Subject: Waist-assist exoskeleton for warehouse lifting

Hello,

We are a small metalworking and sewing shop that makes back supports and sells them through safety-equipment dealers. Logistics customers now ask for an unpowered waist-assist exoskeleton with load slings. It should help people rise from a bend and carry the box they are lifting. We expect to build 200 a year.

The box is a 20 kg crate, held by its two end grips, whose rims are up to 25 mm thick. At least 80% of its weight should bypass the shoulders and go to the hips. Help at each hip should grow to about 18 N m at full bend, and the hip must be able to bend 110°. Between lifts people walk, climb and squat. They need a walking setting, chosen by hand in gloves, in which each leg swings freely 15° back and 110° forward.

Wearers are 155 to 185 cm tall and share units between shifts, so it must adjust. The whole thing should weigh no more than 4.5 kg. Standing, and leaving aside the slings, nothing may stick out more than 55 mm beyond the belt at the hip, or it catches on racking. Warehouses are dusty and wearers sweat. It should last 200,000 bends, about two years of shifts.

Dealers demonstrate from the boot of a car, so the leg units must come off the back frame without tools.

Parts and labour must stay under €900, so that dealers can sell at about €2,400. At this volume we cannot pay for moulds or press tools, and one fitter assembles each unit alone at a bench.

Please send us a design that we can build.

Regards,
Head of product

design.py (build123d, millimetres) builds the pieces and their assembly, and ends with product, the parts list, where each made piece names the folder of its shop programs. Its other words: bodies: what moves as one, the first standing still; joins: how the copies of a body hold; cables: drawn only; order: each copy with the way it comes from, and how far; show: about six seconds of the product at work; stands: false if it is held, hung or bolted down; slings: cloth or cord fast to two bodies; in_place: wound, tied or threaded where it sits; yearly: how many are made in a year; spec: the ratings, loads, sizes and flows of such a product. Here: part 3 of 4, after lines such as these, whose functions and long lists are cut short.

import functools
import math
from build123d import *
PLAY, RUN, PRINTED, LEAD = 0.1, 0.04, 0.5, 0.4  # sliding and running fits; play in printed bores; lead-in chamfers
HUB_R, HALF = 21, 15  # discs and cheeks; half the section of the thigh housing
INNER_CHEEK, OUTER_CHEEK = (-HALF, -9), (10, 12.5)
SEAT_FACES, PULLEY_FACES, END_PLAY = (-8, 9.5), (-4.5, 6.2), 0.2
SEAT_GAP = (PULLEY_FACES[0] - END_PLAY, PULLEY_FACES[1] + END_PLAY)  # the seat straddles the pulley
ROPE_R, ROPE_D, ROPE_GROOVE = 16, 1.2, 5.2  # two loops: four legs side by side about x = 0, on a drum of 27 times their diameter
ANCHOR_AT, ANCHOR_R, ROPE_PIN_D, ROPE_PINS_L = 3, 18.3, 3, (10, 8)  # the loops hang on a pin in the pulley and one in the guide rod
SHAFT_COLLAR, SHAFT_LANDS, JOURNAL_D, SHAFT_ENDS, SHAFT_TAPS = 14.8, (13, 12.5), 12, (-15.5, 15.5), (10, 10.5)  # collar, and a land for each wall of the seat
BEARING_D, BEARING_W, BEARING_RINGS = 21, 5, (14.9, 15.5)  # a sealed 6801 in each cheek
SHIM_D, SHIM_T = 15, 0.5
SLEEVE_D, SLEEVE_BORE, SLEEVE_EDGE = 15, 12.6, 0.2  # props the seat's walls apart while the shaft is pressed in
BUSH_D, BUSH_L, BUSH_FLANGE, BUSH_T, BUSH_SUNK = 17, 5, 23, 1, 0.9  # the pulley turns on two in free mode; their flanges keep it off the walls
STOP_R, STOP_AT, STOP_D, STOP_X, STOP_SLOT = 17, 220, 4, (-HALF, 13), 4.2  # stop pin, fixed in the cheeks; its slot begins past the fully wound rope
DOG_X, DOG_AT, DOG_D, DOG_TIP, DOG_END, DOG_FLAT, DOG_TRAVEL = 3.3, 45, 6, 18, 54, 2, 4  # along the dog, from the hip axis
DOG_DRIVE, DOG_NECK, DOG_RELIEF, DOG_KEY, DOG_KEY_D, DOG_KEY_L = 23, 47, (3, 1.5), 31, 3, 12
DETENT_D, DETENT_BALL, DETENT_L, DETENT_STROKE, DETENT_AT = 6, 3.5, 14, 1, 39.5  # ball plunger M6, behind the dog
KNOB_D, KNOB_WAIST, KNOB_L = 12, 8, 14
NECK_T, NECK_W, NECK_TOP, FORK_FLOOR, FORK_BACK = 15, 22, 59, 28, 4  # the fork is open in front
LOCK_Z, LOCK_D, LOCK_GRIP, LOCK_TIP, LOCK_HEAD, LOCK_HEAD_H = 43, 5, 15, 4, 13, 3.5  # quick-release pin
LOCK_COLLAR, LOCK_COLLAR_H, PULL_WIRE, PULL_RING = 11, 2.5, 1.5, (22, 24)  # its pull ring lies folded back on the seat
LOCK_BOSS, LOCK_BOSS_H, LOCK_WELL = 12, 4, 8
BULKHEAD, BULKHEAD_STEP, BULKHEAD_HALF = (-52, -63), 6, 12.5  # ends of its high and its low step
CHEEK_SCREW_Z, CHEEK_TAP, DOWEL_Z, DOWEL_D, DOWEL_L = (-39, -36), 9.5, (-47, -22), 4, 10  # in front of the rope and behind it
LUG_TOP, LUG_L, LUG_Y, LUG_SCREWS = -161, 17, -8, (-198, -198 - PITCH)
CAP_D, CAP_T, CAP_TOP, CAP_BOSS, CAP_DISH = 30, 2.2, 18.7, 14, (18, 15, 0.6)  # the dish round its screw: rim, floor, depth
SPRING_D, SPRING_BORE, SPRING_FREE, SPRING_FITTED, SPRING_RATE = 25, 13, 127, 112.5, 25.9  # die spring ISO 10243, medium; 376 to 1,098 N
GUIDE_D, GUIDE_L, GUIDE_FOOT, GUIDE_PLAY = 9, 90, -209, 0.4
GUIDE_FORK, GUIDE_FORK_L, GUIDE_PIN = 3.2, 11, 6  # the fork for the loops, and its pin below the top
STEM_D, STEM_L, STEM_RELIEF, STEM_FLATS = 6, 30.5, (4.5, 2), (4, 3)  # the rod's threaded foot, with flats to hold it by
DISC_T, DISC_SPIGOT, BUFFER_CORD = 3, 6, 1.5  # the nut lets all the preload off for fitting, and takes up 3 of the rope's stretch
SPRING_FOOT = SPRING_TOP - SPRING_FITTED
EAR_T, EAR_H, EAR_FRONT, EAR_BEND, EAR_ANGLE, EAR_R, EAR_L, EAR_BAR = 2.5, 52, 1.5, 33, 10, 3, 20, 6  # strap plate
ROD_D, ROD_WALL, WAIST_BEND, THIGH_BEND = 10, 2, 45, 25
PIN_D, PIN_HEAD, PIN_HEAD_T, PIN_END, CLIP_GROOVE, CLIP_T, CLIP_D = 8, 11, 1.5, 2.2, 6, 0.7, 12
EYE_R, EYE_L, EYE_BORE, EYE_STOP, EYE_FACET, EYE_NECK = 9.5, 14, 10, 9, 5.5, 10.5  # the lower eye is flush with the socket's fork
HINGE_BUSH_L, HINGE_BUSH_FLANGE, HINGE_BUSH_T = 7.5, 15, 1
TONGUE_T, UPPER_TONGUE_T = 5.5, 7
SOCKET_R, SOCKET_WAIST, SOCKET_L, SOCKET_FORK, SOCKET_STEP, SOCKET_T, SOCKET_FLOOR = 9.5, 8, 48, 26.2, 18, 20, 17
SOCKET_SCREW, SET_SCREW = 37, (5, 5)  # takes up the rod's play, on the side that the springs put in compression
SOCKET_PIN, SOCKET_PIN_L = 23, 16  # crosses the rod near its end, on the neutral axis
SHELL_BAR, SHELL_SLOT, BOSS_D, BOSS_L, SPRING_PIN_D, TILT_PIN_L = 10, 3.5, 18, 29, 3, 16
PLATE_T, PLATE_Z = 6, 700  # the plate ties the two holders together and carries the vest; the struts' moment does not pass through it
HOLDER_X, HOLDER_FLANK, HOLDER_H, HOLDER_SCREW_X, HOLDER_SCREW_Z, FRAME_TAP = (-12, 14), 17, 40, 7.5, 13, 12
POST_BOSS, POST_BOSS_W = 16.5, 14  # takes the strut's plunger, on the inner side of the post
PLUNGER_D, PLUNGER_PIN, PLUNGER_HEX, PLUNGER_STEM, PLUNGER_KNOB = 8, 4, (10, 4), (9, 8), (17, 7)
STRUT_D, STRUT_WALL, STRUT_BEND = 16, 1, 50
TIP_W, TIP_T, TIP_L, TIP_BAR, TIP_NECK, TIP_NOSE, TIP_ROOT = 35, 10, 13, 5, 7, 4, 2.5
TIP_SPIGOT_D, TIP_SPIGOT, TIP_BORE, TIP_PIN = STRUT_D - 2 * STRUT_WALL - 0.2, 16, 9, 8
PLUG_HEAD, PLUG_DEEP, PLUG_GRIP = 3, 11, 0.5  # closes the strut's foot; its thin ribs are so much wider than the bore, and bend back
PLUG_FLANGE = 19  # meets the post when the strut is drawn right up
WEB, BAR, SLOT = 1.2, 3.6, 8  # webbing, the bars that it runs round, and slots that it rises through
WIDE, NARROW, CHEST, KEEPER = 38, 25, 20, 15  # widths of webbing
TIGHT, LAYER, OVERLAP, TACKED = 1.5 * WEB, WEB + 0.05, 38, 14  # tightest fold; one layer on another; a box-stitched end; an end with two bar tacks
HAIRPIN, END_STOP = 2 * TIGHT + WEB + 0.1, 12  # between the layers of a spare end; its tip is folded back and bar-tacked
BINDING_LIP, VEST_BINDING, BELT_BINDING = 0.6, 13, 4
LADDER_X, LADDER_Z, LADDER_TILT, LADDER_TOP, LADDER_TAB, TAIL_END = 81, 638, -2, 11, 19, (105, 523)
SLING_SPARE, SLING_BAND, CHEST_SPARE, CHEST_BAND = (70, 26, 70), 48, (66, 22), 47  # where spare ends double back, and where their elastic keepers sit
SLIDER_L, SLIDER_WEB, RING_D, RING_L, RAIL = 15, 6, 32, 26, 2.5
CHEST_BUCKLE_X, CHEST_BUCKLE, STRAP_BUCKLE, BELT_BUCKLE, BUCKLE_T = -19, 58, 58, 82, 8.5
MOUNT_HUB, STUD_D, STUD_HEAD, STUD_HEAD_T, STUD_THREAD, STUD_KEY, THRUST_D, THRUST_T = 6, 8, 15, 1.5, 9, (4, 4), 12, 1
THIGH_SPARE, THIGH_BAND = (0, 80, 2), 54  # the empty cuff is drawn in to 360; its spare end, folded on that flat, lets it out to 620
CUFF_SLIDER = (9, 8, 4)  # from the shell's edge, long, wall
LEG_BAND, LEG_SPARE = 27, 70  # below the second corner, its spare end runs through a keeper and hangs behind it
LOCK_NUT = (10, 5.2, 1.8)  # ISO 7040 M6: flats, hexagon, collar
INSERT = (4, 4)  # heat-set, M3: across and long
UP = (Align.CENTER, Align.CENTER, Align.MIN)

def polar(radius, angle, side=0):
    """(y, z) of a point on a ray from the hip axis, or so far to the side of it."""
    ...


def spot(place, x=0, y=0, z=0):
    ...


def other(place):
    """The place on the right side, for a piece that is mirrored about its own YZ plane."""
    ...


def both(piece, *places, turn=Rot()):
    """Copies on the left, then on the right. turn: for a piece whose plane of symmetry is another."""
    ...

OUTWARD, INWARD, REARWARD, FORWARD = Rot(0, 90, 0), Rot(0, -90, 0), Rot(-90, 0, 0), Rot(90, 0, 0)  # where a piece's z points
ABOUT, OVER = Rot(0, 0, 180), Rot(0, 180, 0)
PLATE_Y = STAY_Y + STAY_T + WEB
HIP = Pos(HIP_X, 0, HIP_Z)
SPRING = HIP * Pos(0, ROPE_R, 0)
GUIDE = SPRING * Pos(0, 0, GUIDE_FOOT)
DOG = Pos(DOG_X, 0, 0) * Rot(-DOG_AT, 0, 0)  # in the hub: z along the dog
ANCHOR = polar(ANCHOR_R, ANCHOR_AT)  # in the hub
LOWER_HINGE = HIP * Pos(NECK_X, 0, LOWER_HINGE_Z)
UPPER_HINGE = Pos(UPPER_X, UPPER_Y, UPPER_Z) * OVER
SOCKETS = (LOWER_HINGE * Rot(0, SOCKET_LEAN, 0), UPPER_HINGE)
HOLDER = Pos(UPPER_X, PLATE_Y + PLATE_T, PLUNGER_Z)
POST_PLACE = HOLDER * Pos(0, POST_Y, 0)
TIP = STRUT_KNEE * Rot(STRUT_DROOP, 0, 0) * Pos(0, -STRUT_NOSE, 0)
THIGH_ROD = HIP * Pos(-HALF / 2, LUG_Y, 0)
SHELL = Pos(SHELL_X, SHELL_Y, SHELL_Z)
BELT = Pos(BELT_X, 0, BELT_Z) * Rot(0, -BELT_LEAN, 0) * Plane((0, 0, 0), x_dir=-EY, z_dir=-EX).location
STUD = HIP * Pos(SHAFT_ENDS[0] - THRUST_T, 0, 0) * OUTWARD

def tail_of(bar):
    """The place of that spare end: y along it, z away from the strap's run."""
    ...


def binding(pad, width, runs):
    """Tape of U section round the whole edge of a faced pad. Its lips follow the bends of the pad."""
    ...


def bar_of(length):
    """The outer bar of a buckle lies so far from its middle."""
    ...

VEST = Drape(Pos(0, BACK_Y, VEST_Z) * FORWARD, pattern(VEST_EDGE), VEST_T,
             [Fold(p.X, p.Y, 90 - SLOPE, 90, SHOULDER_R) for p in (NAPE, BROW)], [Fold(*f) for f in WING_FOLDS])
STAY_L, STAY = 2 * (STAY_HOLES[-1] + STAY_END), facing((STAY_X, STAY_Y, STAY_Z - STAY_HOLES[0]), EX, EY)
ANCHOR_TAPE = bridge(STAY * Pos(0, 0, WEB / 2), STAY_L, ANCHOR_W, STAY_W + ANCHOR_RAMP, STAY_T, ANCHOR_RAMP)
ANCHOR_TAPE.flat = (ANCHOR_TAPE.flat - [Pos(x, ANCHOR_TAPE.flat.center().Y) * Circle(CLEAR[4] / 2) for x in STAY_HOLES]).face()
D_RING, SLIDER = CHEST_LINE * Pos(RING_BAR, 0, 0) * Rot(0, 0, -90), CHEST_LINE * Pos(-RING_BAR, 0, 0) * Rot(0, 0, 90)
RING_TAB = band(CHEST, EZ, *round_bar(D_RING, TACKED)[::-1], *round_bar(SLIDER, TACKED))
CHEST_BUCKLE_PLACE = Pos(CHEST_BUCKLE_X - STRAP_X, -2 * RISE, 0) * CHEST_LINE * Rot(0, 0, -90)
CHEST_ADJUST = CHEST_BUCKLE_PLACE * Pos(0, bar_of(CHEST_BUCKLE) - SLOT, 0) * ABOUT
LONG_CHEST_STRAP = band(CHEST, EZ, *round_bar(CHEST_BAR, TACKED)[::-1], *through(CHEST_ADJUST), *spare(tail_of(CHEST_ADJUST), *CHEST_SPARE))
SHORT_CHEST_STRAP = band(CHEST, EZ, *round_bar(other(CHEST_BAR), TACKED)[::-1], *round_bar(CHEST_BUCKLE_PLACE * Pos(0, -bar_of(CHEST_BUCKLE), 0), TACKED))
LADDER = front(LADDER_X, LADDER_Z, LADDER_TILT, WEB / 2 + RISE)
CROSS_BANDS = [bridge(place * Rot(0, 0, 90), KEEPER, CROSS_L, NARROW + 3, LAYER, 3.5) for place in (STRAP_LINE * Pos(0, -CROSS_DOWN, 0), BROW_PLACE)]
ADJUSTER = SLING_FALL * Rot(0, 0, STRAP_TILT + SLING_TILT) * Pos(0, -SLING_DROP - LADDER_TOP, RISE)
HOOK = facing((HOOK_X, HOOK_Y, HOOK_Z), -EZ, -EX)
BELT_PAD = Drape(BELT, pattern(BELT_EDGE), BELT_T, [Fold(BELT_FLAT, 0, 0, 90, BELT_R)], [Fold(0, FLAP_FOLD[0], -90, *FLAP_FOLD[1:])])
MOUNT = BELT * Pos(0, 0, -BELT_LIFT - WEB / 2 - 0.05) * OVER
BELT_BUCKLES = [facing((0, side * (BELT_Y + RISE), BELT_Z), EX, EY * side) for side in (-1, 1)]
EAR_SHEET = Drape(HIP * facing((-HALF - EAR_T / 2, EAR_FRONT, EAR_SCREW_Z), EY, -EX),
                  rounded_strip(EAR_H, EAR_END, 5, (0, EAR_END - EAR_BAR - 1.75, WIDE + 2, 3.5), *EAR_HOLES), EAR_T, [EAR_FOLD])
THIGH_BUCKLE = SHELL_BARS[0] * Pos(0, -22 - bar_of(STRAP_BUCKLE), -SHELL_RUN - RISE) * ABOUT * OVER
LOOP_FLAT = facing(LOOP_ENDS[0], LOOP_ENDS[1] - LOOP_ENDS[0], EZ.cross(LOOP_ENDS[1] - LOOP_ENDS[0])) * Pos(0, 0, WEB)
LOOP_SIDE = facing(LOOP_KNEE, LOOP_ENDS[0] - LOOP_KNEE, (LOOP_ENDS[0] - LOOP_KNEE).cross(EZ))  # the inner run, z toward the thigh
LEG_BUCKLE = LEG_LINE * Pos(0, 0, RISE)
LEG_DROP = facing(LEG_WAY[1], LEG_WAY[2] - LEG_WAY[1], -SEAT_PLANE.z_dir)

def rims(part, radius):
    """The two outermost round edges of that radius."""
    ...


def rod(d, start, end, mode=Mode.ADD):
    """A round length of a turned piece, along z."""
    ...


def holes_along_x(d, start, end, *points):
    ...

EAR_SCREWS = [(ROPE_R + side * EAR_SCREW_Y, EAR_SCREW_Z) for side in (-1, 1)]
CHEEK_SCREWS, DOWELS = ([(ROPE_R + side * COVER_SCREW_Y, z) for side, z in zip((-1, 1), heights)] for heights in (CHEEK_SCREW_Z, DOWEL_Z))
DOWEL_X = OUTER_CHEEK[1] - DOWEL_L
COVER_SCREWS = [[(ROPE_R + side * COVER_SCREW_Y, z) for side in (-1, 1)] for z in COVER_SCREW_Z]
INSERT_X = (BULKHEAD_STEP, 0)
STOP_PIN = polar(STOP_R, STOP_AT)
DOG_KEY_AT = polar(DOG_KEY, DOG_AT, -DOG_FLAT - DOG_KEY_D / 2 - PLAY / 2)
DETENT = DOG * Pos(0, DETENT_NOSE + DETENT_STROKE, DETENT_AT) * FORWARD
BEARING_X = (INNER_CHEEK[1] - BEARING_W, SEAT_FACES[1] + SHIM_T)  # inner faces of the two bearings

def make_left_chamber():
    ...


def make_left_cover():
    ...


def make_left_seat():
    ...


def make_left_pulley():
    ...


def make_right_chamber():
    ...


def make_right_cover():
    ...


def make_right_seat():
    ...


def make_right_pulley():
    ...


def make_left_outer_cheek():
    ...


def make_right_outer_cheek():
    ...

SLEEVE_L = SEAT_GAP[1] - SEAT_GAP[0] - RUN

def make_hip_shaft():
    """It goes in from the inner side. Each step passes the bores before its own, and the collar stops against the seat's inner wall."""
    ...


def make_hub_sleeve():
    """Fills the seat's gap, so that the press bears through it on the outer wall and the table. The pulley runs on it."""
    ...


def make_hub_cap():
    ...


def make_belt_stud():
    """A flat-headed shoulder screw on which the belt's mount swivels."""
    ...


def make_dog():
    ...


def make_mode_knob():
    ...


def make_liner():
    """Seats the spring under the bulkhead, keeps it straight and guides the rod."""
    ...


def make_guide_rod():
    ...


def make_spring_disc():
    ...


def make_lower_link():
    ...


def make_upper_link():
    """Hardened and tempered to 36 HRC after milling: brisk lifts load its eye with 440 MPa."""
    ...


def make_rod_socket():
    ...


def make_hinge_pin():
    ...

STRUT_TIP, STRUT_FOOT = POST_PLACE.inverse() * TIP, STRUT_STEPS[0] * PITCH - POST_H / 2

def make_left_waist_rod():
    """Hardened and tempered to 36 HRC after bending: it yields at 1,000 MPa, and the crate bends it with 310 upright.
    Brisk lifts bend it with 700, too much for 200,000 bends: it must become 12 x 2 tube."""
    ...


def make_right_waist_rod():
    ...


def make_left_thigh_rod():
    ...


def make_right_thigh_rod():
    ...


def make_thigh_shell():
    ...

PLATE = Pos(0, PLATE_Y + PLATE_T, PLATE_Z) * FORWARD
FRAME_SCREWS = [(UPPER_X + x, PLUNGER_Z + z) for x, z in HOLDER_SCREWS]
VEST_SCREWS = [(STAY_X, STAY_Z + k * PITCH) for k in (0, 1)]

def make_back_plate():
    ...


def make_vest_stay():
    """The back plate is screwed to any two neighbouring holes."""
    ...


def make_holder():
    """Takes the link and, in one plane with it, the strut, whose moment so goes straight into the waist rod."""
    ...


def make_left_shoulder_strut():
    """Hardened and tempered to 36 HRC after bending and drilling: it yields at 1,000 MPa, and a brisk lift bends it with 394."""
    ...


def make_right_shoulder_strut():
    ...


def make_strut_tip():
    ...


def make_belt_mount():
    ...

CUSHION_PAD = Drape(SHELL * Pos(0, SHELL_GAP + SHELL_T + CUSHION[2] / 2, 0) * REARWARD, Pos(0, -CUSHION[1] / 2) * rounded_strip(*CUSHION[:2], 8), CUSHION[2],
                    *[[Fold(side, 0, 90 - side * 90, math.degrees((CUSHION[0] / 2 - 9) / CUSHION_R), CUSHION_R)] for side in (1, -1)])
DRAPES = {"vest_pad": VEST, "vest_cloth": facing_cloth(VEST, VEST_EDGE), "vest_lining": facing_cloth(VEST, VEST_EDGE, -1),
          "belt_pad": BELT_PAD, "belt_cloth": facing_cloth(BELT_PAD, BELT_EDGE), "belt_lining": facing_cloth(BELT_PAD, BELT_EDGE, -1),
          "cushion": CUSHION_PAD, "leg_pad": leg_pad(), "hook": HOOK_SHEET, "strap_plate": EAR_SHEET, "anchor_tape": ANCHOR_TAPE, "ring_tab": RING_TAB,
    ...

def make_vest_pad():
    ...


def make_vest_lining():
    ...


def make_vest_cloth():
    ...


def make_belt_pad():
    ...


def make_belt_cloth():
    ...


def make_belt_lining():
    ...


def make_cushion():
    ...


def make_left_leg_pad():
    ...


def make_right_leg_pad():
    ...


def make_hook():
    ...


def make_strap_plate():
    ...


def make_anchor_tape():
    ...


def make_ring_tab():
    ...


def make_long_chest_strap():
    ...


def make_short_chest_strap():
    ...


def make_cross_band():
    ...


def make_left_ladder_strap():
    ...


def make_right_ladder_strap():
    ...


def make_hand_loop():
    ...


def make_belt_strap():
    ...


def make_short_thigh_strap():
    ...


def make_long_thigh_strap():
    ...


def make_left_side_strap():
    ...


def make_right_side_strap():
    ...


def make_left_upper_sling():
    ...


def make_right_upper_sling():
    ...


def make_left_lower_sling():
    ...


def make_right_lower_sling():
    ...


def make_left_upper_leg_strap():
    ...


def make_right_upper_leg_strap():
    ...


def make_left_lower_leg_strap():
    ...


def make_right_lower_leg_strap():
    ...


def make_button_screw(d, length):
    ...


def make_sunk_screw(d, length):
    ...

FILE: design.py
def make_set_screw():
    d, length = SET_SCREW
    with BuildPart() as screw:
        rod(d, -length, 0)
        chamfer(screw.edges().sort_by(Axis.Z)[0], 0.12 * d)
        with BuildSketch():
            RegularPolygon(d / 4, 6, major_radius=False)
        extrude(amount=-0.39 * d, mode=Mode.SUBTRACT)
    return screw.part


def make_ring(bore, d, start, end):
    """Bearing rings, shims and inserts."""
    with BuildPart() as ring:
        rod(d, start, end)
        rod(bore, start, end, Mode.SUBTRACT)
    return ring.part


def make_dowel(d, length):
    with BuildPart() as dowel:
        rod(d, 0, length)
        chamfer(rims(dowel, d / 2), d / 10)
    return dowel.part


def make_spring_pin(length):
    with BuildPart() as pin:
        rod(SPRING_PIN_D, -length, 0)
        chamfer(rims(pin, SPRING_PIN_D / 2), 0.3)
        rod(0.6 * SPRING_PIN_D, -length, 0, Mode.SUBTRACT)
        Box(0.36, SPRING_PIN_D, length, align=(Align.CENTER, Align.MAX, Align.MAX), mode=Mode.SUBTRACT)
    return pin.part


def make_spring():
    """Flat wire, shot-peened and preset, with ground ends."""
    return make_ring(SPRING_BORE, SPRING_D, 0, SPRING_FITTED)


def make_strut_plug():
    bore = STRUT_D - 2 * STRUT_WALL
    with BuildPart() as plug:
        rod(PLUG_FLANGE, 0, PLUG_HEAD)
        fillet(plug.edges().sort_by(Axis.Z)[-1], 1.2)
        rod(bore - 2.4, -PLUG_DEEP, 0)
        for k in range(1, 5):  # ribs
            rod(bore + PLUG_GRIP, -2.4 * k, 0.9 - 2.4 * k)
        rod(bore - 4.8, -PLUG_DEEP, 0, Mode.SUBTRACT)
    return plug.part


def make_pulley_bush():
    with BuildPart() as bush:
        rod(BUSH_D, BUSH_T - BUSH_L, 0)
        chamfer(bush.edges().sort_by(Axis.Z)[0], 0.3)
        rod(BUSH_FLANGE, 0, BUSH_T)
        rod(SLEEVE_D, -BUSH_L, BUSH_T, Mode.SUBTRACT)
    return bush.part


def make_lock_nut():
    flats, high, collar = LOCK_NUT
    with BuildPart() as nut:
        with BuildSketch():
            RegularPolygon(flats / 2, 6, major_radius=False)
        extrude(amount=high)
        with Locations((0, 0, high)):
            Cone(0.47 * flats, 0.4 * flats, collar, align=UP)
        rod(STEM_D, 0, high + collar, Mode.SUBTRACT)
    return nut.part


def make_buffer():
    with BuildPart() as ring:
        Torus((GUIDE_D + BUFFER_CORD) / 2, BUFFER_CORD / 2)
    return ring.part


def make_e_clip():
    with BuildPart() as clip:
        with BuildSketch():
            Circle(CLIP_D / 2)
            Circle(CLIP_GROOVE / 2, mode=Mode.SUBTRACT)
            Rectangle(CLIP_D, 0.88 * CLIP_GROOVE, align=(Align.MIN, Align.CENTER), mode=Mode.SUBTRACT)
        extrude(amount=CLIP_T)
    return clip.part


def make_hinge_bush():
    with BuildPart() as bush:
        rod(EYE_BORE, HINGE_BUSH_T - HINGE_BUSH_L, 0)
        chamfer(bush.edges().sort_by(Axis.Z)[0], 0.3)
        rod(HINGE_BUSH_FLANGE, 0, HINGE_BUSH_T)
        rod(PIN_D, -HINGE_BUSH_L, HINGE_BUSH_T, Mode.SUBTRACT)
    return bush.part


def make_detent_body():
    with BuildPart() as body:
        rod(DETENT_D, -DETENT_L, 0)
        chamfer(rims(body, DETENT_D / 2), 0.5)
        rod(DETENT_BALL + PLAY, -0.6 * DETENT_L, -0.2, Mode.SUBTRACT)
        rod(DETENT_BALL - 0.1, -0.2, 0, Mode.SUBTRACT)
        with Locations((0, 0, -DETENT_L)):
            Box(DETENT_D, 1, 1.2, align=UP, mode=Mode.SUBTRACT)
    return body.part


def make_detent_ball():
    with BuildPart() as ball:
        with Locations((0, 0, DETENT_STROKE - DETENT_BALL / 2)):
            Sphere(DETENT_BALL / 2)
    return ball.part


def make_lock_pin():
    with BuildPart() as pin:
        rod(LOCK_D - RUN, -LOCK_GRIP - LOCK_TIP, LOCK_COLLAR_H + LOCK_HEAD_H / 2)
        chamfer(pin.edges().sort_by(Axis.Z)[0], 0.7)
        rod(LOCK_COLLAR, 0, LOCK_COLLAR_H)
        rod(LOCK_WELL, LOCK_COLLAR_H + LOCK_HEAD_H / 4, LOCK_COLLAR_H + LOCK_HEAD_H / 2)  # keeps the button on
        holes_along_x(PULL_WIRE, -LOCK_COLLAR, LOCK_COLLAR, (0, LOCK_COLLAR_H / 2))
        with Locations(*[(side * (LOCK_D / 2 - 0.5), 0, -LOCK_GRIP - 1) for side in (-1, 1)]):
            Sphere(0.9)
    return pin.part


def make_lock_button():
    with BuildPart() as button:
        rod(LOCK_HEAD, LOCK_COLLAR_H, LOCK_COLLAR_H + LOCK_HEAD_H)
        fillet(button.edges().sort_by(Axis.Z)[-1], 2)
        add(make_lock_pin(), mode=Mode.SUBTRACT)
    return button.part


PLUNGER_THREAD, STRUT_PLUNGER_THREAD = HOLDER_X[1] - UPPER_TONGUE_T / 2 - 3 * PLAY, POST_BOSS - STRUT_D / 2 - 3 * PLAY


def make_plunger_body(length):
    with BuildPart() as body:
        with BuildSketch():
            RegularPolygon(PLUNGER_HEX[0] / 2, 6, major_radius=False)
        extrude(amount=PLUNGER_HEX[1])
        rod(PLUNGER_D, -length, 0)
        rod(PLUNGER_PIN, -length, PLUNGER_HEX[1], Mode.SUBTRACT)
    return body.part


def make_plunger_knob(length):
    stem = PLUNGER_HEX[1] + PLUNGER_STEM[1]
    with BuildPart() as knob:
        rod(PLUNGER_PIN - RUN, -length - PLUNGER_PIN, PLUNGER_HEX[1])
        rod(PLUNGER_STEM[0], PLUNGER_HEX[1], stem)
        with Locations((0, 0, stem)):
            Cone(PLUNGER_STEM[0] / 2, PLUNGER_KNOB[0] / 2, PLUNGER_KNOB[1] / 2, align=UP)
        rod(PLUNGER_KNOB[0], stem + PLUNGER_KNOB[1] / 2, stem + PLUNGER_KNOB[1])
        fillet(knob.edges().sort_by(Axis.Z)[-1], 1.5)
    return knob.part


def make_vest_binding():
    return binding(VEST, VEST_BINDING, 22)


def make_belt_binding():
    return binding(BELT_PAD, BELT_BINDING, 8)


def strap_frame(width, start, end, bars, corner=3):
    """The frame of a buckle or slider in plan, with its bars across it."""
    with BuildSketch() as frame:
        with Locations((0, (start + end) / 2)):
            RectangleRounded(width + 2 + 2 * RAIL, end - start, corner)
        for a, b in zip(bars, bars[1:]):
            with Locations((0, (a + b) / 2)):
                Rectangle(width + 2, b - a - BAR, mode=Mode.SUBTRACT)
    return frame.sketch


def buckle_half(width, length, side, adjusts):
    """The strap end of a buckle, and where its body begins."""
    bars = [bar_of(length) - k * SLOT for k in range(3 if adjusts else 2)][::-1]
    return Rot(0, 0, 90 - side * 90) * strap_frame(width, bars[0] - BAR / 2, length / 2, bars, 1.5), bars[0] + BAR / 2


def make_buckle_socket(width, length, adjusts=False):
    frame, start = buckle_half(width, length, -1, adjusts)
    mouth, half = bar_of(length) - 2 * SLOT - BAR / 2, width / 2 + 1 + RAIL
    with BuildPart() as socket:
        with BuildSketch():
            with Locations((0, (mouth - start) / 2)):
                RectangleRounded(2 * half, mouth + start, 3)
            with Locations(*[(side * (half + 5), (mouth - start) / 2) for side in (-1, 1)]):  # finger notches
                Circle(10, mode=Mode.SUBTRACT)
        extrude(amount=BUCKLE_T / 2, both=True)
        fillet(socket.faces().sort_by(Axis.Z)[-1].edges(), 1)
        extrude(frame, BAR / 2, both=True)
        with Locations((0, BAR - start, 0)):
            Box(2 * half - 3, mouth + start, BAR + 0.4, align=(Align.CENTER, Align.MIN, Align.CENTER), mode=Mode.SUBTRACT)
        if adjusts:  # the belt's buckle has a round face on each side, and a recess at its mouth
            for turn in (Rot(), OVER):
                with Locations(turn * Pos(0, (mouth - start) / 2 - 6, BUCKLE_T / 2)):
                    Cone(14, 13, 1, align=UP)
                with Locations(turn * Pos(0, mouth - 3, BUCKLE_T / 2)):
                    Box(17, 8, 3, mode=Mode.SUBTRACT)
    return socket.part


def make_buckle_plug(width, length, adjusts=False):
    frame, start = buckle_half(width, length, 1, True)
    mouth, reach = start - BAR, start + buckle_half(width, length, -1, adjusts)[1] - 2 * BAR - 3
    with BuildPart() as plug:
        with BuildSketch():
            add(frame)
            with Locations(*[(side * (width / 2 + RAIL - 2.2), mouth) for side in (-1, 0, 1)]):  # two prongs and the guide between them
                Rectangle(3, reach, align=(Align.CENTER, Align.MAX))
        extrude(amount=BAR / 2, both=True)
    return plug.part


def make_ladder_lock(corner):
    with BuildPart() as lock:
        with BuildSketch():
            add(strap_frame(NARROW, -SLOT - BAR / 2, LADDER_TOP + SLOT + BAR / 2, (-SLOT, 0, LADDER_TOP, LADDER_TOP + SLOT), corner))
            with BuildLine():  # thumb tab
                tab = ThreePointArc((-NARROW / 2, -SLOT - 1), (0, -LADDER_TAB), (NARROW / 2, -SLOT - 1))
                Line(tab @ 0, tab @ 1)
            make_face()
        extrude(amount=BAR / 2, both=True)
    return lock.part


def make_keeper(width, layers, length=KEEPER, wall=1):
    """A closed loop round several layers of a strap; layers: z of the lowest and of the highest."""
    low, high = layers[0] - WEB / 2 - 0.02, layers[1] + WEB / 2 + 0.02
    with BuildPart() as keeper:
        with BuildSketch(Plane.XZ):
            with Locations((0, (low + high) / 2)):
                RectangleRounded(width + 1 + 2 * wall, high - low + 2 * wall, wall + 0.4)
                RectangleRounded(width + 1, high - low, 0.4, mode=Mode.SUBTRACT)
        extrude(amount=length / 2, both=True)
    return keeper.part


def make_slider():
    with BuildPart() as slider:
        extrude(strap_frame(CHEST, -BAR / 2, SLIDER_L + BAR / 2, (0, SLIDER_L), 2), BAR / 2, both=True)
        with Locations((0, SLIDER_L / 2)):  # closed between its two slots
            Box(CHEST + 2 + RAIL, SLIDER_WEB, BAR)
    return slider.part


def make_d_ring(width, length, wire):
    half = width / 2 - wire / 2
    with BuildPart() as ring:
        with BuildLine() as path:
            FilletPolyline((half, length), (half, 0), (-half, 0), (-half, length), radius=[half - 1, 3, 3, half - 1], close=True)
        with BuildSketch(Plane(path.wire() @ 0, z_dir=path.wire() % 0)):
            Circle(wire / 2)
        sweep(path=path.wire())
    return ring.part


def along_x(x, y=0, z=0, turn=OUTWARD):
    """A place in the hip unit whose z lies along the hip axis."""
    return HIP * Pos(x, y, z) * turn


BEARINGS = [along_x(x) for x in BEARING_X]
LOCK_PIN, STRUT_PLUNGER = along_x(SEAT_FACES[1], 0, LOCK_Z), POST_PLACE * Pos(-POST_BOSS, 0, 0) * INWARD
PLUNGER, HEIGHT_STOP = (HOLDER * Pos(x, (NECK_W + PLAY) / 2, 0) * turn for x, turn in zip(HOLDER_X[::-1], (OUTWARD, INWARD)))

if __name__ == "__main__":
    button_m4 = make_button_screw(4, 12)
    buckle_socket, buckle_plug = make_buckle_socket(WIDE, STRAP_BUCKLE), make_buckle_plug(WIDE, STRAP_BUCKLE)
    belt_socket, belt_plug = make_buckle_socket(WIDE, BELT_BUCKLE, True), make_buckle_plug(WIDE, BELT_BUCKLE, True)
    assembly = Compound(children=[
        PLATE * make_back_plate(),  # Back plate-1
        *both(make_holder(), HOLDER, turn=OVER),  # Holder
        *both(make_sunk_screw(4, 16), *[Pos(x, PLATE_Y, z) * FORWARD for x, z in FRAME_SCREWS]),  # Frame screw
        *both(make_plunger_body(PLUNGER_THREAD), PLUNGER),  # Index plunger body
        *both(make_plunger_knob(PLUNGER_THREAD), PLUNGER),  # Index plunger knob
        POST_PLACE * make_left_shoulder_strut(),  # Left shoulder strut-1

        other(POST_PLACE) * make_right_shoulder_strut(),  # Right shoulder strut-1
        *both(make_strut_plug(), POST_PLACE * Pos(0, 0, STRUT_FOOT) * OVER),  # Strut plug
        *both(make_strut_tip(), TIP),  # Strut tip
        *both(make_spring_pin(STRUT_D), TIP * Pos(STRUT_D / 2, TIP_PIN, 0) * OUTWARD),  # Tip pin
        *both(make_dowel(TIP_BAR, TIP_W), TIP * Pos(-TIP_W / 2, -TIP_L, 0) * OUTWARD),  # Tip bar
        *both(make_plunger_body(STRUT_PLUNGER_THREAD), STRUT_PLUNGER),  # Strut plunger body
        *both(make_plunger_knob(STRUT_PLUNGER_THREAD), STRUT_PLUNGER),  # Strut plunger knob
        *both(make_lock_pin(), LOCK_PIN),  # Lock pin
        *both(make_lock_button(), LOCK_PIN),  # Lock pin button
        *both(make_d_ring(*PULL_RING, PULL_WIRE), LOCK_PIN * Pos(0, 0, LOCK_COLLAR_H / 2)),  # Lock pin ring
        *both(make_upper_link(), UPPER_HINGE, turn=ABOUT),  # Upper link
        *both(make_button_screw(4, 10), HEIGHT_STOP),  # Stop screw
        *both(make_lower_link(), LOWER_HINGE, turn=ABOUT),  # Lower link
        *both(make_hinge_bush(), *[place * turn * Pos(0, 0, EYE_L / 2) for place in SOCKETS for turn in (FORWARD, REARWARD)]),  # Hinge bush
        *both(make_rod_socket(), *SOCKETS),  # Rod socket
        *both(make_hinge_pin(), *[place * FORWARD * Pos(0, 0, SOCKET_FORK / 2 - PIN_HEAD_T) for place in SOCKETS]),  # Hinge pin
        *both(make_e_clip(), *[place * REARWARD * Pos(0, 0, SOCKET_FORK / 2 + 1.5 * PLAY) * Rot(0, 0, -90) for place in SOCKETS]),  # Hinge clip
        *both(make_set_screw(), *[place * Pos(0, -ROD_D / 2 - SET_SCREW[1], SOCKET_SCREW) * FORWARD for place in SOCKETS]),  # Socket screw
        *both(make_spring_pin(SOCKET_PIN_L), *[place * Pos(SOCKET_PIN_L / 2, 0, SOCKET_PIN) * OUTWARD for place in SOCKETS]),  # Socket pin
        Location() * make_left_waist_rod(),  # Left waist rod-1
        Location() * make_right_waist_rod(),  # Right waist rod-1
        HIP * make_left_seat(),  # Left seat-1
        other(HIP) * make_right_seat(),  # Right seat-1
        HIP * make_left_pulley(),  # Left pulley-1
        other(HIP) * make_right_pulley(),  # Right pulley-1
        *both(make_ring(JOURNAL_D, BEARING_RINGS[0], 0, BEARING_W), *BEARINGS),  # Bearing inner ring
        *both(make_ring(BEARING_RINGS[1], BEARING_D, 0, BEARING_W), *BEARINGS),  # Bearing outer ring
        *both(make_ring(JOURNAL_D + PLAY, SHIM_D, 0, SHIM_T), along_x(SEAT_FACES[1])),  # Shim
        *both(make_pulley_bush(), along_x(PULLEY_FACES[0] + BUSH_SUNK, turn=INWARD), along_x(PULLEY_FACES[1] - BUSH_SUNK)),  # Pulley bush
        *both(make_hub_sleeve(), along_x(SEAT_GAP[1] - SLEEVE_L)),  # Hub sleeve
        *both(make_dowel(ROPE_PIN_D, ROPE_PINS_L[0]), along_x(PULLEY_FACES[0], *ANCHOR)),  # Upper rope pin
        *both(make_hip_shaft(), along_x(0)),  # Hip shaft
        *both(make_dog(), HIP * DOG),  # Dog
        *both(make_mode_knob(), HIP * DOG * Pos(0, 0, DOG_NECK)),  # Mode knob
        *both(make_dowel(DOG_KEY_D, DOG_KEY_L), along_x(DOG_X - DOG_KEY_L / 2, *DOG_KEY_AT)),  # Dog key
        *both(make_detent_body(), HIP * DETENT),  # Detent body
        *both(make_detent_ball(), HIP * DETENT),  # Detent ball
        HIP * make_left_chamber(),  # Left chamber-1
        other(HIP) * make_right_chamber(),  # Right chamber-1
        HIP * make_left_outer_cheek(),  # Left outer cheek-1
        other(HIP) * make_right_outer_cheek(),  # Right outer cheek-1
        *both(make_dowel(STOP_D, STOP_X[1] - STOP_X[0]), along_x(STOP_X[0], *STOP_PIN)),  # Stop pin
        *both(make_dowel(DOWEL_D, DOWEL_L), *[along_x(DOWEL_X, *p) for p in DOWELS]),  # Cheek dowel
        *both(make_liner(), SPRING * Pos(0, 0, BULKHEAD[1])),  # Liner
        *both(make_spring(), SPRING * Pos(0, 0, SPRING_FOOT)),  # Spring
        *both(make_guide_rod(), GUIDE),  # Guide rod
        *both(make_dowel(ROPE_PIN_D, ROPE_PINS_L[1]), GUIDE * Pos(-ROPE_PINS_L[1] / 2, 0, GUIDE_L - GUIDE_PIN) * OUTWARD),  # Lower rope pin
        *both(make_spring_disc(), SPRING * Pos(0, 0, SPRING_FOOT)),  # Spring disc
        *both(make_lock_nut(), SPRING * Pos(0, 0, SPRING_FOOT - DISC_T) * OVER),  # Preload nut
        *both(make_buffer(), SPRING * Pos(0, 0, SPRING_FOOT + DISC_SPIGOT + BUFFER_CORD / 2)),  # Buffer
        *both(make_strap_plate(), EAR_SHEET.place),  # Strap plate
        *both(button_m4, *[along_x(-HALF - EAR_T, *p, INWARD) for p in EAR_SCREWS]),  # Plate screw
        *both(make_sunk_screw(3, 10), *[along_x(OUTER_CHEEK[1], *p) for p in CHEEK_SCREWS]),  # Cheek screw
        HIP * make_left_cover(),  # Left cover-1
        other(HIP) * make_right_cover(),  # Right cover-1
        *both(make_ring(3, INSERT[0], -INSERT[1], 0), *[along_x(x, *p, INWARD) for x, points in zip(INSERT_X, COVER_SCREWS) for p in points]),  # Insert
        *both(make_button_screw(3, 25), *[along_x(-HALF, *p, INWARD) for p in COVER_SCREWS[0]]),  # Upper cover screw
        *both(make_button_screw(3, 20), *[along_x(-HALF, *p, INWARD) for p in COVER_SCREWS[1]]),  # Lower cover screw
        *both(make_hub_cap(), along_x(CAP_TOP)),  # Hub cap
        *both(make_sunk_screw(4, 12), along_x(CAP_TOP - CAP_DISH[2])),  # Hub screw
        *both(make_ring(STEM_D + PLAY, THRUST_D, 0, THRUST_T), STUD),  # Thrust washer
        *both(make_belt_stud(), STUD),  # Belt stud
        THIGH_ROD * make_left_thigh_rod(),  # Left thigh rod-1
        other(THIGH_ROD) * make_right_thigh_rod(),  # Right thigh rod-1
        *both(button_m4, *[along_x(-HALF, LUG_Y, z, INWARD) for z in LUG_SCREWS]),  # Rod screw
        *both(make_thigh_shell(), SHELL, turn=OVER),  # Thigh shell
        *both(make_spring_pin(TILT_PIN_L), SHELL * Pos(0, 0.3 - ROD_D / 2, 0) * FORWARD),  # Tilt pin
        *both(make_cushion(), CUSHION_PAD.place),  # Cushion
        *both(make_short_thigh_strap(), DRAPES["short_thigh_strap"].place),  # Short thigh strap
        *both(make_long_thigh_strap(), DRAPES["long_thigh_strap"].place),  # Long thigh strap
        *both(make_keeper(WIDE, (-WEB, LAYER + 2 * HAIRPIN)), LOOP_FLAT * Pos(0, THIGH_BAND, 0)),  # Thigh strap keeper
        *both(make_keeper(WIDE, (0, LAYER), *CUFF_SLIDER[1:]), LOOP_SIDE * Pos(0, CUFF_SLIDER[0], 0)),  # Cuff slider
        *both(buckle_socket, THIGH_BUCKLE, LEG_BUCKLE),  # Strap buckle socket
        *both(buckle_plug, THIGH_BUCKLE, LEG_BUCKLE),  # Strap buckle plug
        DRAPES["upper_leg_strap"].place * make_left_upper_leg_strap(),  # Left upper leg strap-1
        other(DRAPES["upper_leg_strap"].place) * make_right_upper_leg_strap(),  # Right upper leg strap-1
        DRAPES["lower_leg_strap"].place * make_left_lower_leg_strap(),  # Left lower leg strap-1
        other(DRAPES["lower_leg_strap"].place) * make_right_lower_leg_strap(),  # Right lower leg strap-1
        DRAPES["leg_pad"].place * make_left_leg_pad(),  # Left leg pad-1
        other(DRAPES["leg_pad"].place) * make_right_leg_pad(),  # Right leg pad-1
        *both(make_keeper(WIDE, (0, LAYER)), LEG_DROP * Pos(0, LEG_BAND, 0)),  # Leg strap keeper
        *both(make_belt_mount(), MOUNT),  # Belt mount
        *both(make_belt_pad(), BELT),  # Belt pad
        *both(make_belt_cloth(), DRAPES["belt_cloth"].place),  # Belt cloth
        *both(make_belt_lining(), DRAPES["belt_lining"].place),  # Belt lining
        *both(make_belt_binding(), BELT),  # Belt binding
        *[turn * DRAPES["belt_strap"].place * make_belt_strap() for turn in (Rot(), ABOUT)],  # Belt strap
        *[place * belt_socket for place in BELT_BUCKLES],  # Belt buckle socket
        *[place * belt_plug for place in BELT_BUCKLES],  # Belt buckle plug
        VEST.place * make_vest_pad(),  # Vest pad-1
        DRAPES["vest_cloth"].place * make_vest_cloth(),  # Vest cloth-1
        DRAPES["vest_lining"].place * make_vest_lining(),  # Vest lining-1
        VEST.place * make_vest_binding(),  # Vest binding-1
        *both(make_vest_stay(), STAY),  # Vest stay
        *both(make_anchor_tape(), ANCHOR_TAPE.place),  # Anchor tape
        *both(button_m4, *[Pos(x, PLATE_Y + PLATE_T, z) * REARWARD for x, z in VEST_SCREWS]),  # Vest screw
        *both(make_ring_tab(), RING_TAB.place),  # Ring tab
        *both(make_d_ring(RING_D, RING_L, BAR), D_RING),  # D-ring
        *both(make_slider(), SLIDER),  # Chest slider
        LONG_CHEST_STRAP.place * make_long_chest_strap(),  # Long chest strap-1
        tail_of(CHEST_ADJUST) * Pos(0, CHEST_BAND, 0) * make_keeper(CHEST, (-LAYER, HAIRPIN)),  # Chest strap keeper-1
        SHORT_CHEST_STRAP.place * make_short_chest_strap(),  # Short chest strap-1
        CHEST_BUCKLE_PLACE * make_buckle_socket(CHEST, CHEST_BUCKLE),  # Chest buckle socket-1
        CHEST_BUCKLE_PLACE * make_buckle_plug(CHEST, CHEST_BUCKLE),  # Chest buckle plug-1
        DRAPES["ladder_strap"].place * make_left_ladder_strap(),  # Left ladder strap-1
        other(DRAPES["ladder_strap"].place) * make_right_ladder_strap(),  # Right ladder strap-1
        *both(make_ladder_lock(3), LADDER),  # Ladder lock
        DRAPES["side_strap"].place * make_left_side_strap(),  # Left side strap-1
        other(DRAPES["side_strap"].place) * make_right_side_strap(),  # Right side strap-1
        *both(make_cross_band(), *[cross.place for cross in CROSS_BANDS]),  # Cross band
        DRAPES["upper_sling"].place * make_left_upper_sling(),  # Left upper sling-1
        other(DRAPES["upper_sling"].place) * make_right_upper_sling(),  # Right upper sling-1
        *both(make_ladder_lock(9), ADJUSTER),  # Sling adjuster
        DRAPES["lower_sling"].place * make_left_lower_sling(),  # Left lower sling-1
        other(DRAPES["lower_sling"].place) * make_right_lower_sling(),  # Right lower sling-1
        *both(make_keeper(NARROW, (0, 2 * HAIRPIN)), tail_of(ADJUSTER) * Pos(0, SLING_BAND, 0)),  # Sling strap keeper
        *both(make_hook(), HOOK),  # Hook
        *both(make_hand_loop(), DRAPES["hand_loop"].place),  # Hand loop
    ])


# ---- The product
DARK, YELLOW, BLACK = "#58585b", "#f5c012", "#161618"
AL6061, AL7075, CHROMOLY, STAINLESS = "aluminium 6061-T6", "aluminium 7075-T6", "alloy steel 42CrMo4", "stainless steel 304"
MADE = {
    (AL6061, DARK + " anodised aluminium"): ("Holder", "Left chamber", "Right chamber", "Left thigh rod", "Right thigh rod"),
    (AL7075, DARK + " anodised aluminium"): ("Lower link", "Rod socket", "Left seat", "Right seat", "Left pulley", "Right pulley", "Guide rod",
                                             "Spring disc", "Mode knob", "Left outer cheek", "Right outer cheek", "Back plate", "Vest stay"),
    (AL6061, BLACK + " paint"): ("Strut tip",),
    ("aluminium 5052-H32", DARK + " anodised aluminium"): ("Strap plate",),
    (CHROMOLY, "#4c4c4f paint"): ("Left waist rod", "Right waist rod"),
    (CHROMOLY, BLACK + " paint"): ("Left shoulder strut", "Right shoulder strut"),
    (CHROMOLY, "nickel-plated steel"): ("Hinge pin", "Upper link"),
    (CHROMOLY, "blackened steel"): ("Hip shaft", "Dog"),
    (STAINLESS, "stainless steel"): ("Belt stud", "Hub sleeve"),
    ("stainless spring steel 301", "#3c3c3e paint"): ("Hook",),
    ("acetal (POM)", "white plastic"): ("Liner",),
    ("PA12", YELLOW + " paint"): ("Left cover", "Right cover", "Hub cap"),
    ("PA12", "#5c5a5c plastic"): ("Thigh shell",),
    ("PA12", "#333335 plastic"): ("Belt mount",),
    ("foam", "#2e2e30 fabric"): ("Vest pad", "Belt pad", "Cushion"),
    ("foam", BLACK + " fabric"): ("Left leg pad", "Right leg pad"),
    ("fabric", "#29292b fabric"): ("Vest cloth", "Belt cloth"),
    ("fabric", "#2e2e30 fabric"): ("Vest lining", "Belt lining"),
    ("fabric", BLACK + " fabric"): ("Anchor tape", "Ring tab", "Long chest strap", "Short chest strap", "Cross band", "Hand loop",
                                    "Belt strap", "Short thigh strap", "Long thigh strap",
                                    *[f"{hand} {strap}" for hand in ("Left", "Right")
                                      for strap in ("ladder strap", "side strap", "upper sling", "lower sling", "upper leg strap", "lower leg strap")]),
}


def thread(male, d, pitch, start, end):
    return {"male": male, "d": d, "pitch": pitch, "from": list(start), "to": list(end)}


def unit(name, material, finish, grams, **more):
    return {"bought": name, "material": material, "finish": finish, "grams": grams, **more}


def dowel(d, length):
    return unit(f"hardened dowel pin {d} m6 x {length}, steel, ISO 8734", "hardened steel, 60 HRC", "ground steel", round(0.00617 * d * d * length, 2))


def plastic(name, grams, colour="#3e3e40"):
    return unit(name, "acetal", colour + " plastic", grams)


pieces = {name: {"folder": name.lower().replace(" ", "_"), "material": material, "finish": finish} for (material, finish), names in MADE.items() for name in names}
pieces |= {  # all screws in metal, the belt studs, mode knobs and plungers are set with medium thread locker; the dogs are greased
    "Frame screw": {"bought": "ISO10642 M4x16"}, "Rod screw": {"bought": "ISO7380 M4x12", "finish": "blackened steel"},
    "Socket screw": {"bought": "ISO4026 M5x5", "finish": "stainless steel"}, "Plate screw": {"bought": "ISO7380 M4x12"}, "Cheek screw": {"bought": "ISO10642 M3x10"},
    "Upper cover screw": {"bought": "ISO7380 M3x25"}, "Lower cover screw": {"bought": "ISO7380 M3x20", "finish": "blackened steel"},
    "Hub screw": {"bought": "ISO10642 M4x12"}, "Stop screw": {"bought": "ISO7380 M4x10"}, "Vest screw": {"bought": "ISO7380 M4x12"},
    "Preload nut": {"bought": "ISO7040 M6"}, "Insert": {"bought": "INSERT M3x4"}, "Hinge clip": {"bought": "DIN6799 6"}, "Buffer": {"bought": "ORING 9x1.5"},
    "Stop pin": dowel(STOP_D, STOP_X[1] - STOP_X[0]), "Cheek dowel": dowel(DOWEL_D, DOWEL_L), "Dog key": dowel(DOG_KEY_D, DOG_KEY_L),
    "Spring": unit(f"die spring ISO 10243, medium load, {SPRING_D} x 12.5 x {SPRING_FREE} free, {SPRING_RATE} N/mm, chrome-silicon flat wire, shot-peened",
                   "spring steel", "blue paint", 165),
    "Upper rope pin": dowel(ROPE_PIN_D, ROPE_PINS_L[0]), "Lower rope pin": dowel(ROPE_PIN_D, ROPE_PINS_L[1]),
    "Tip bar": unit(f"dowel pin {TIP_BAR} m6 x {TIP_W}, hardened stainless steel, ISO 8734 C1", "stainless steel 420", "stainless steel", 5.3),
    "Pulley bush": unit("flanged plain bush 15 x 17 x 5, flange 23, plastic", "bearing polymer", "#3a3a3c plastic", 0.6),
    "Strut plug": unit("ribbed tube end plug for tube dia. 16 x 1-2, flange 19", "polyethylene", "black plastic", 1, flexible=True),
    "Bearing inner ring": {"bought": "BEARING 6801"}, "Bearing outer ring": {"bought": "BEARING 6801"},
    "Shim": unit("shim ring 12 x 15 x 0.5", "steel", "steel", 0.25),
    "Thrust washer": unit("shim ring 6 x 12 x 1, steel, DIN 988", "steel strip, cold rolled", "steel", 0.666),
    **{pin: unit("slotted spring pin ISO 8752 3 x 16, heavy duty, 6.32 kN", "spring steel", "oiled spring steel", 0.53, flexible=True)
       for pin in ("Tilt pin", "Socket pin", "Tip pin")},
    "Hinge bush": unit("flanged composite bush 8 x 10 x 7.5, flange 15", "mild steel strip with sintered bronze and PTFE lining", "tin-plated steel", 2.33),
    "Detent body": unit("ball plunger M6 x 14, slot, steel, 7 to 14 N", "mild steel", "blackened steel", 2.36,
                        threads=[thread(True, DETENT_D, 1, (0, 0, -DETENT_L), (0, 0, 0))]),
    "Detent ball": unit("ball plunger M6 x 14, slot, steel, 7 to 14 N", "hardened steel", "hardened steel", 0.175),
    "Index plunger body": unit("index plunger M8x1, pin 4, travel 4, short thread", "steel", "blackened steel", 6,
                               threads=[thread(True, PLUNGER_D, 1, (0, 0, -1), (0, 0, -PLUNGER_THREAD))]),
    "Index plunger knob": unit("index plunger M8x1, pin 4, travel 4, short thread", "steel pin, blackened, with a pa6 knob", "black", 6),
    "Strut plunger body": unit("index plunger M8x1, pin 4, travel 4, thread 8 long, yellow knob", "steel", "blackened steel", 5.5,
                               threads=[thread(True, PLUNGER_D, 1, (0, 0, -1), (0, 0, -STRUT_PLUNGER_THREAD))]),
    "Strut plunger knob": unit("index plunger M8x1, pin 4, travel 4, thread 8 long, yellow knob", "steel pin, blackened, with a pa6 knob", YELLOW + " plastic", 6),
    **{name: unit("ball lock pin 5 x 15, button head with pull ring, stainless, 10 kN double shear", *part) for name, *part in (
        ("Lock pin", STAINLESS, "blackened steel", 4.5), ("Lock pin button", "pa6", YELLOW + " plastic", 0.5), ("Lock pin ring", STAINLESS, "blackened steel", 1))},
    "Vest binding": unit("edge binding tape 32 mm, polyester", "fabric", "#f7d038 fabric", 40),
    "Belt binding": unit("edge binding tape 18 mm, polyester", "fabric", "#38383a fabric", 8),
    "Strap buckle socket": plastic("side-release buckle 38 mm, acetal", 6.4), "Strap buckle plug": plastic("side-release buckle 38 mm, acetal", 5.6),
    "Belt buckle socket": plastic("side-release buckle 38 mm, dual adjust, acetal", 11, "#4c4c4e"),
    "Belt buckle plug": plastic("side-release buckle 38 mm, dual adjust, acetal", 7, "#4c4c4e"),
    "Chest buckle socket": plastic("side-release buckle 20 mm, acetal", 3.5, "#4c4c4e"),
    "Chest buckle plug": plastic("side-release buckle 20 mm, acetal", 2.5, "#4c4c4e"),
    "D-ring": plastic("D-ring 25 mm, acetal", 1.5), "Chest slider": plastic("chest strap loop 20 mm, acetal", 1.3),
    "Ladder lock": plastic("ladder lock 25 mm, acetal", 4), "Cuff slider": plastic("strap loop 38 mm, acetal", 4.3, "#4c4c4e"),
    "Sling adjuster": unit("ladder buckle 25 mm, forged aluminium, breaks at 1.5 kN", AL7075, "#3e3e40 anodised aluminium", 8),
    **{f"{strap} strap keeper": unit(f"elastic keeper band for {width} mm webbing", "fabric", BLACK + " fabric", width / 25)
       for strap, width in (("Thigh", WIDE), ("Leg", WIDE), ("Sling", NARROW), ("Chest", CHEST))},
}
for name, planned in {"Dog": thread(True, 4, 0.7, (0, 0, DOG_NECK + 1.5), (0, 0, DOG_END)), "Mode knob": thread(False, 4, 0.7, (0, 0, 0), (0, 0, KNOB_L)),
                      "Belt stud": thread(True, STEM_D, 1, (0, 0, STEM_RELIEF[1]), (0, 0, STUD_THREAD)),
                      "Hip shaft": thread(False, STEM_D, 1, (0, 0, SHAFT_ENDS[0]), (0, 0, SHAFT_ENDS[0] + SHAFT_TAPS[0]))}.items():
    pieces[name]["threads"] = [planned]
SIDES = {"left": 1, "right": 2}


def on(side, name, *which, of=1):
    """Copies of a piece on one side; of: how many each side has. A handed piece is named with a star."""
    if name[0] == "*":
        return [f"{side.title()} {name[1:]}-1"]
    return [f"{name}-{(SIDES[side] - 1) * of + k}" for k in which or range(1, of + 1)]


def rope_leg(hand, over):
    """One leg of a loop: from over or under the upper pin onto the drum, and down to the back or the front of the lower pin."""
    lap, x = (ROPE_PIN_D + ROPE_D) / 2, hand * ROPE_D * (1 + over / 2)
    lands = ANCHOR_AT + math.degrees(math.acos((ROPE_R - over * lap) / ANCHOR_R))
    start, end = spot(HIP, x, *ANCHOR) + Vector(0, *polar(over * lap, lands)), spot(GUIDE, hand * GUIDE_FORK / 4, over * lap, GUIDE_L - GUIDE_PIN)
    wrap = [(body, spot(HIP, x, *polar(ROPE_R, angle)), Vector(0, *polar(1, angle + 90))) for body, angle in (("pulley", 50), ("pulley", 80), ("thigh", 90))]
    fall = (end - wrap[-1][1]).normalized()
    return [("pulley", start, Vector(0, *polar(1, lands + 90))), *wrap, ("thigh", wrap[-1][1] + fall * -BULKHEAD[1], fall), ("guide rod", end, fall)]
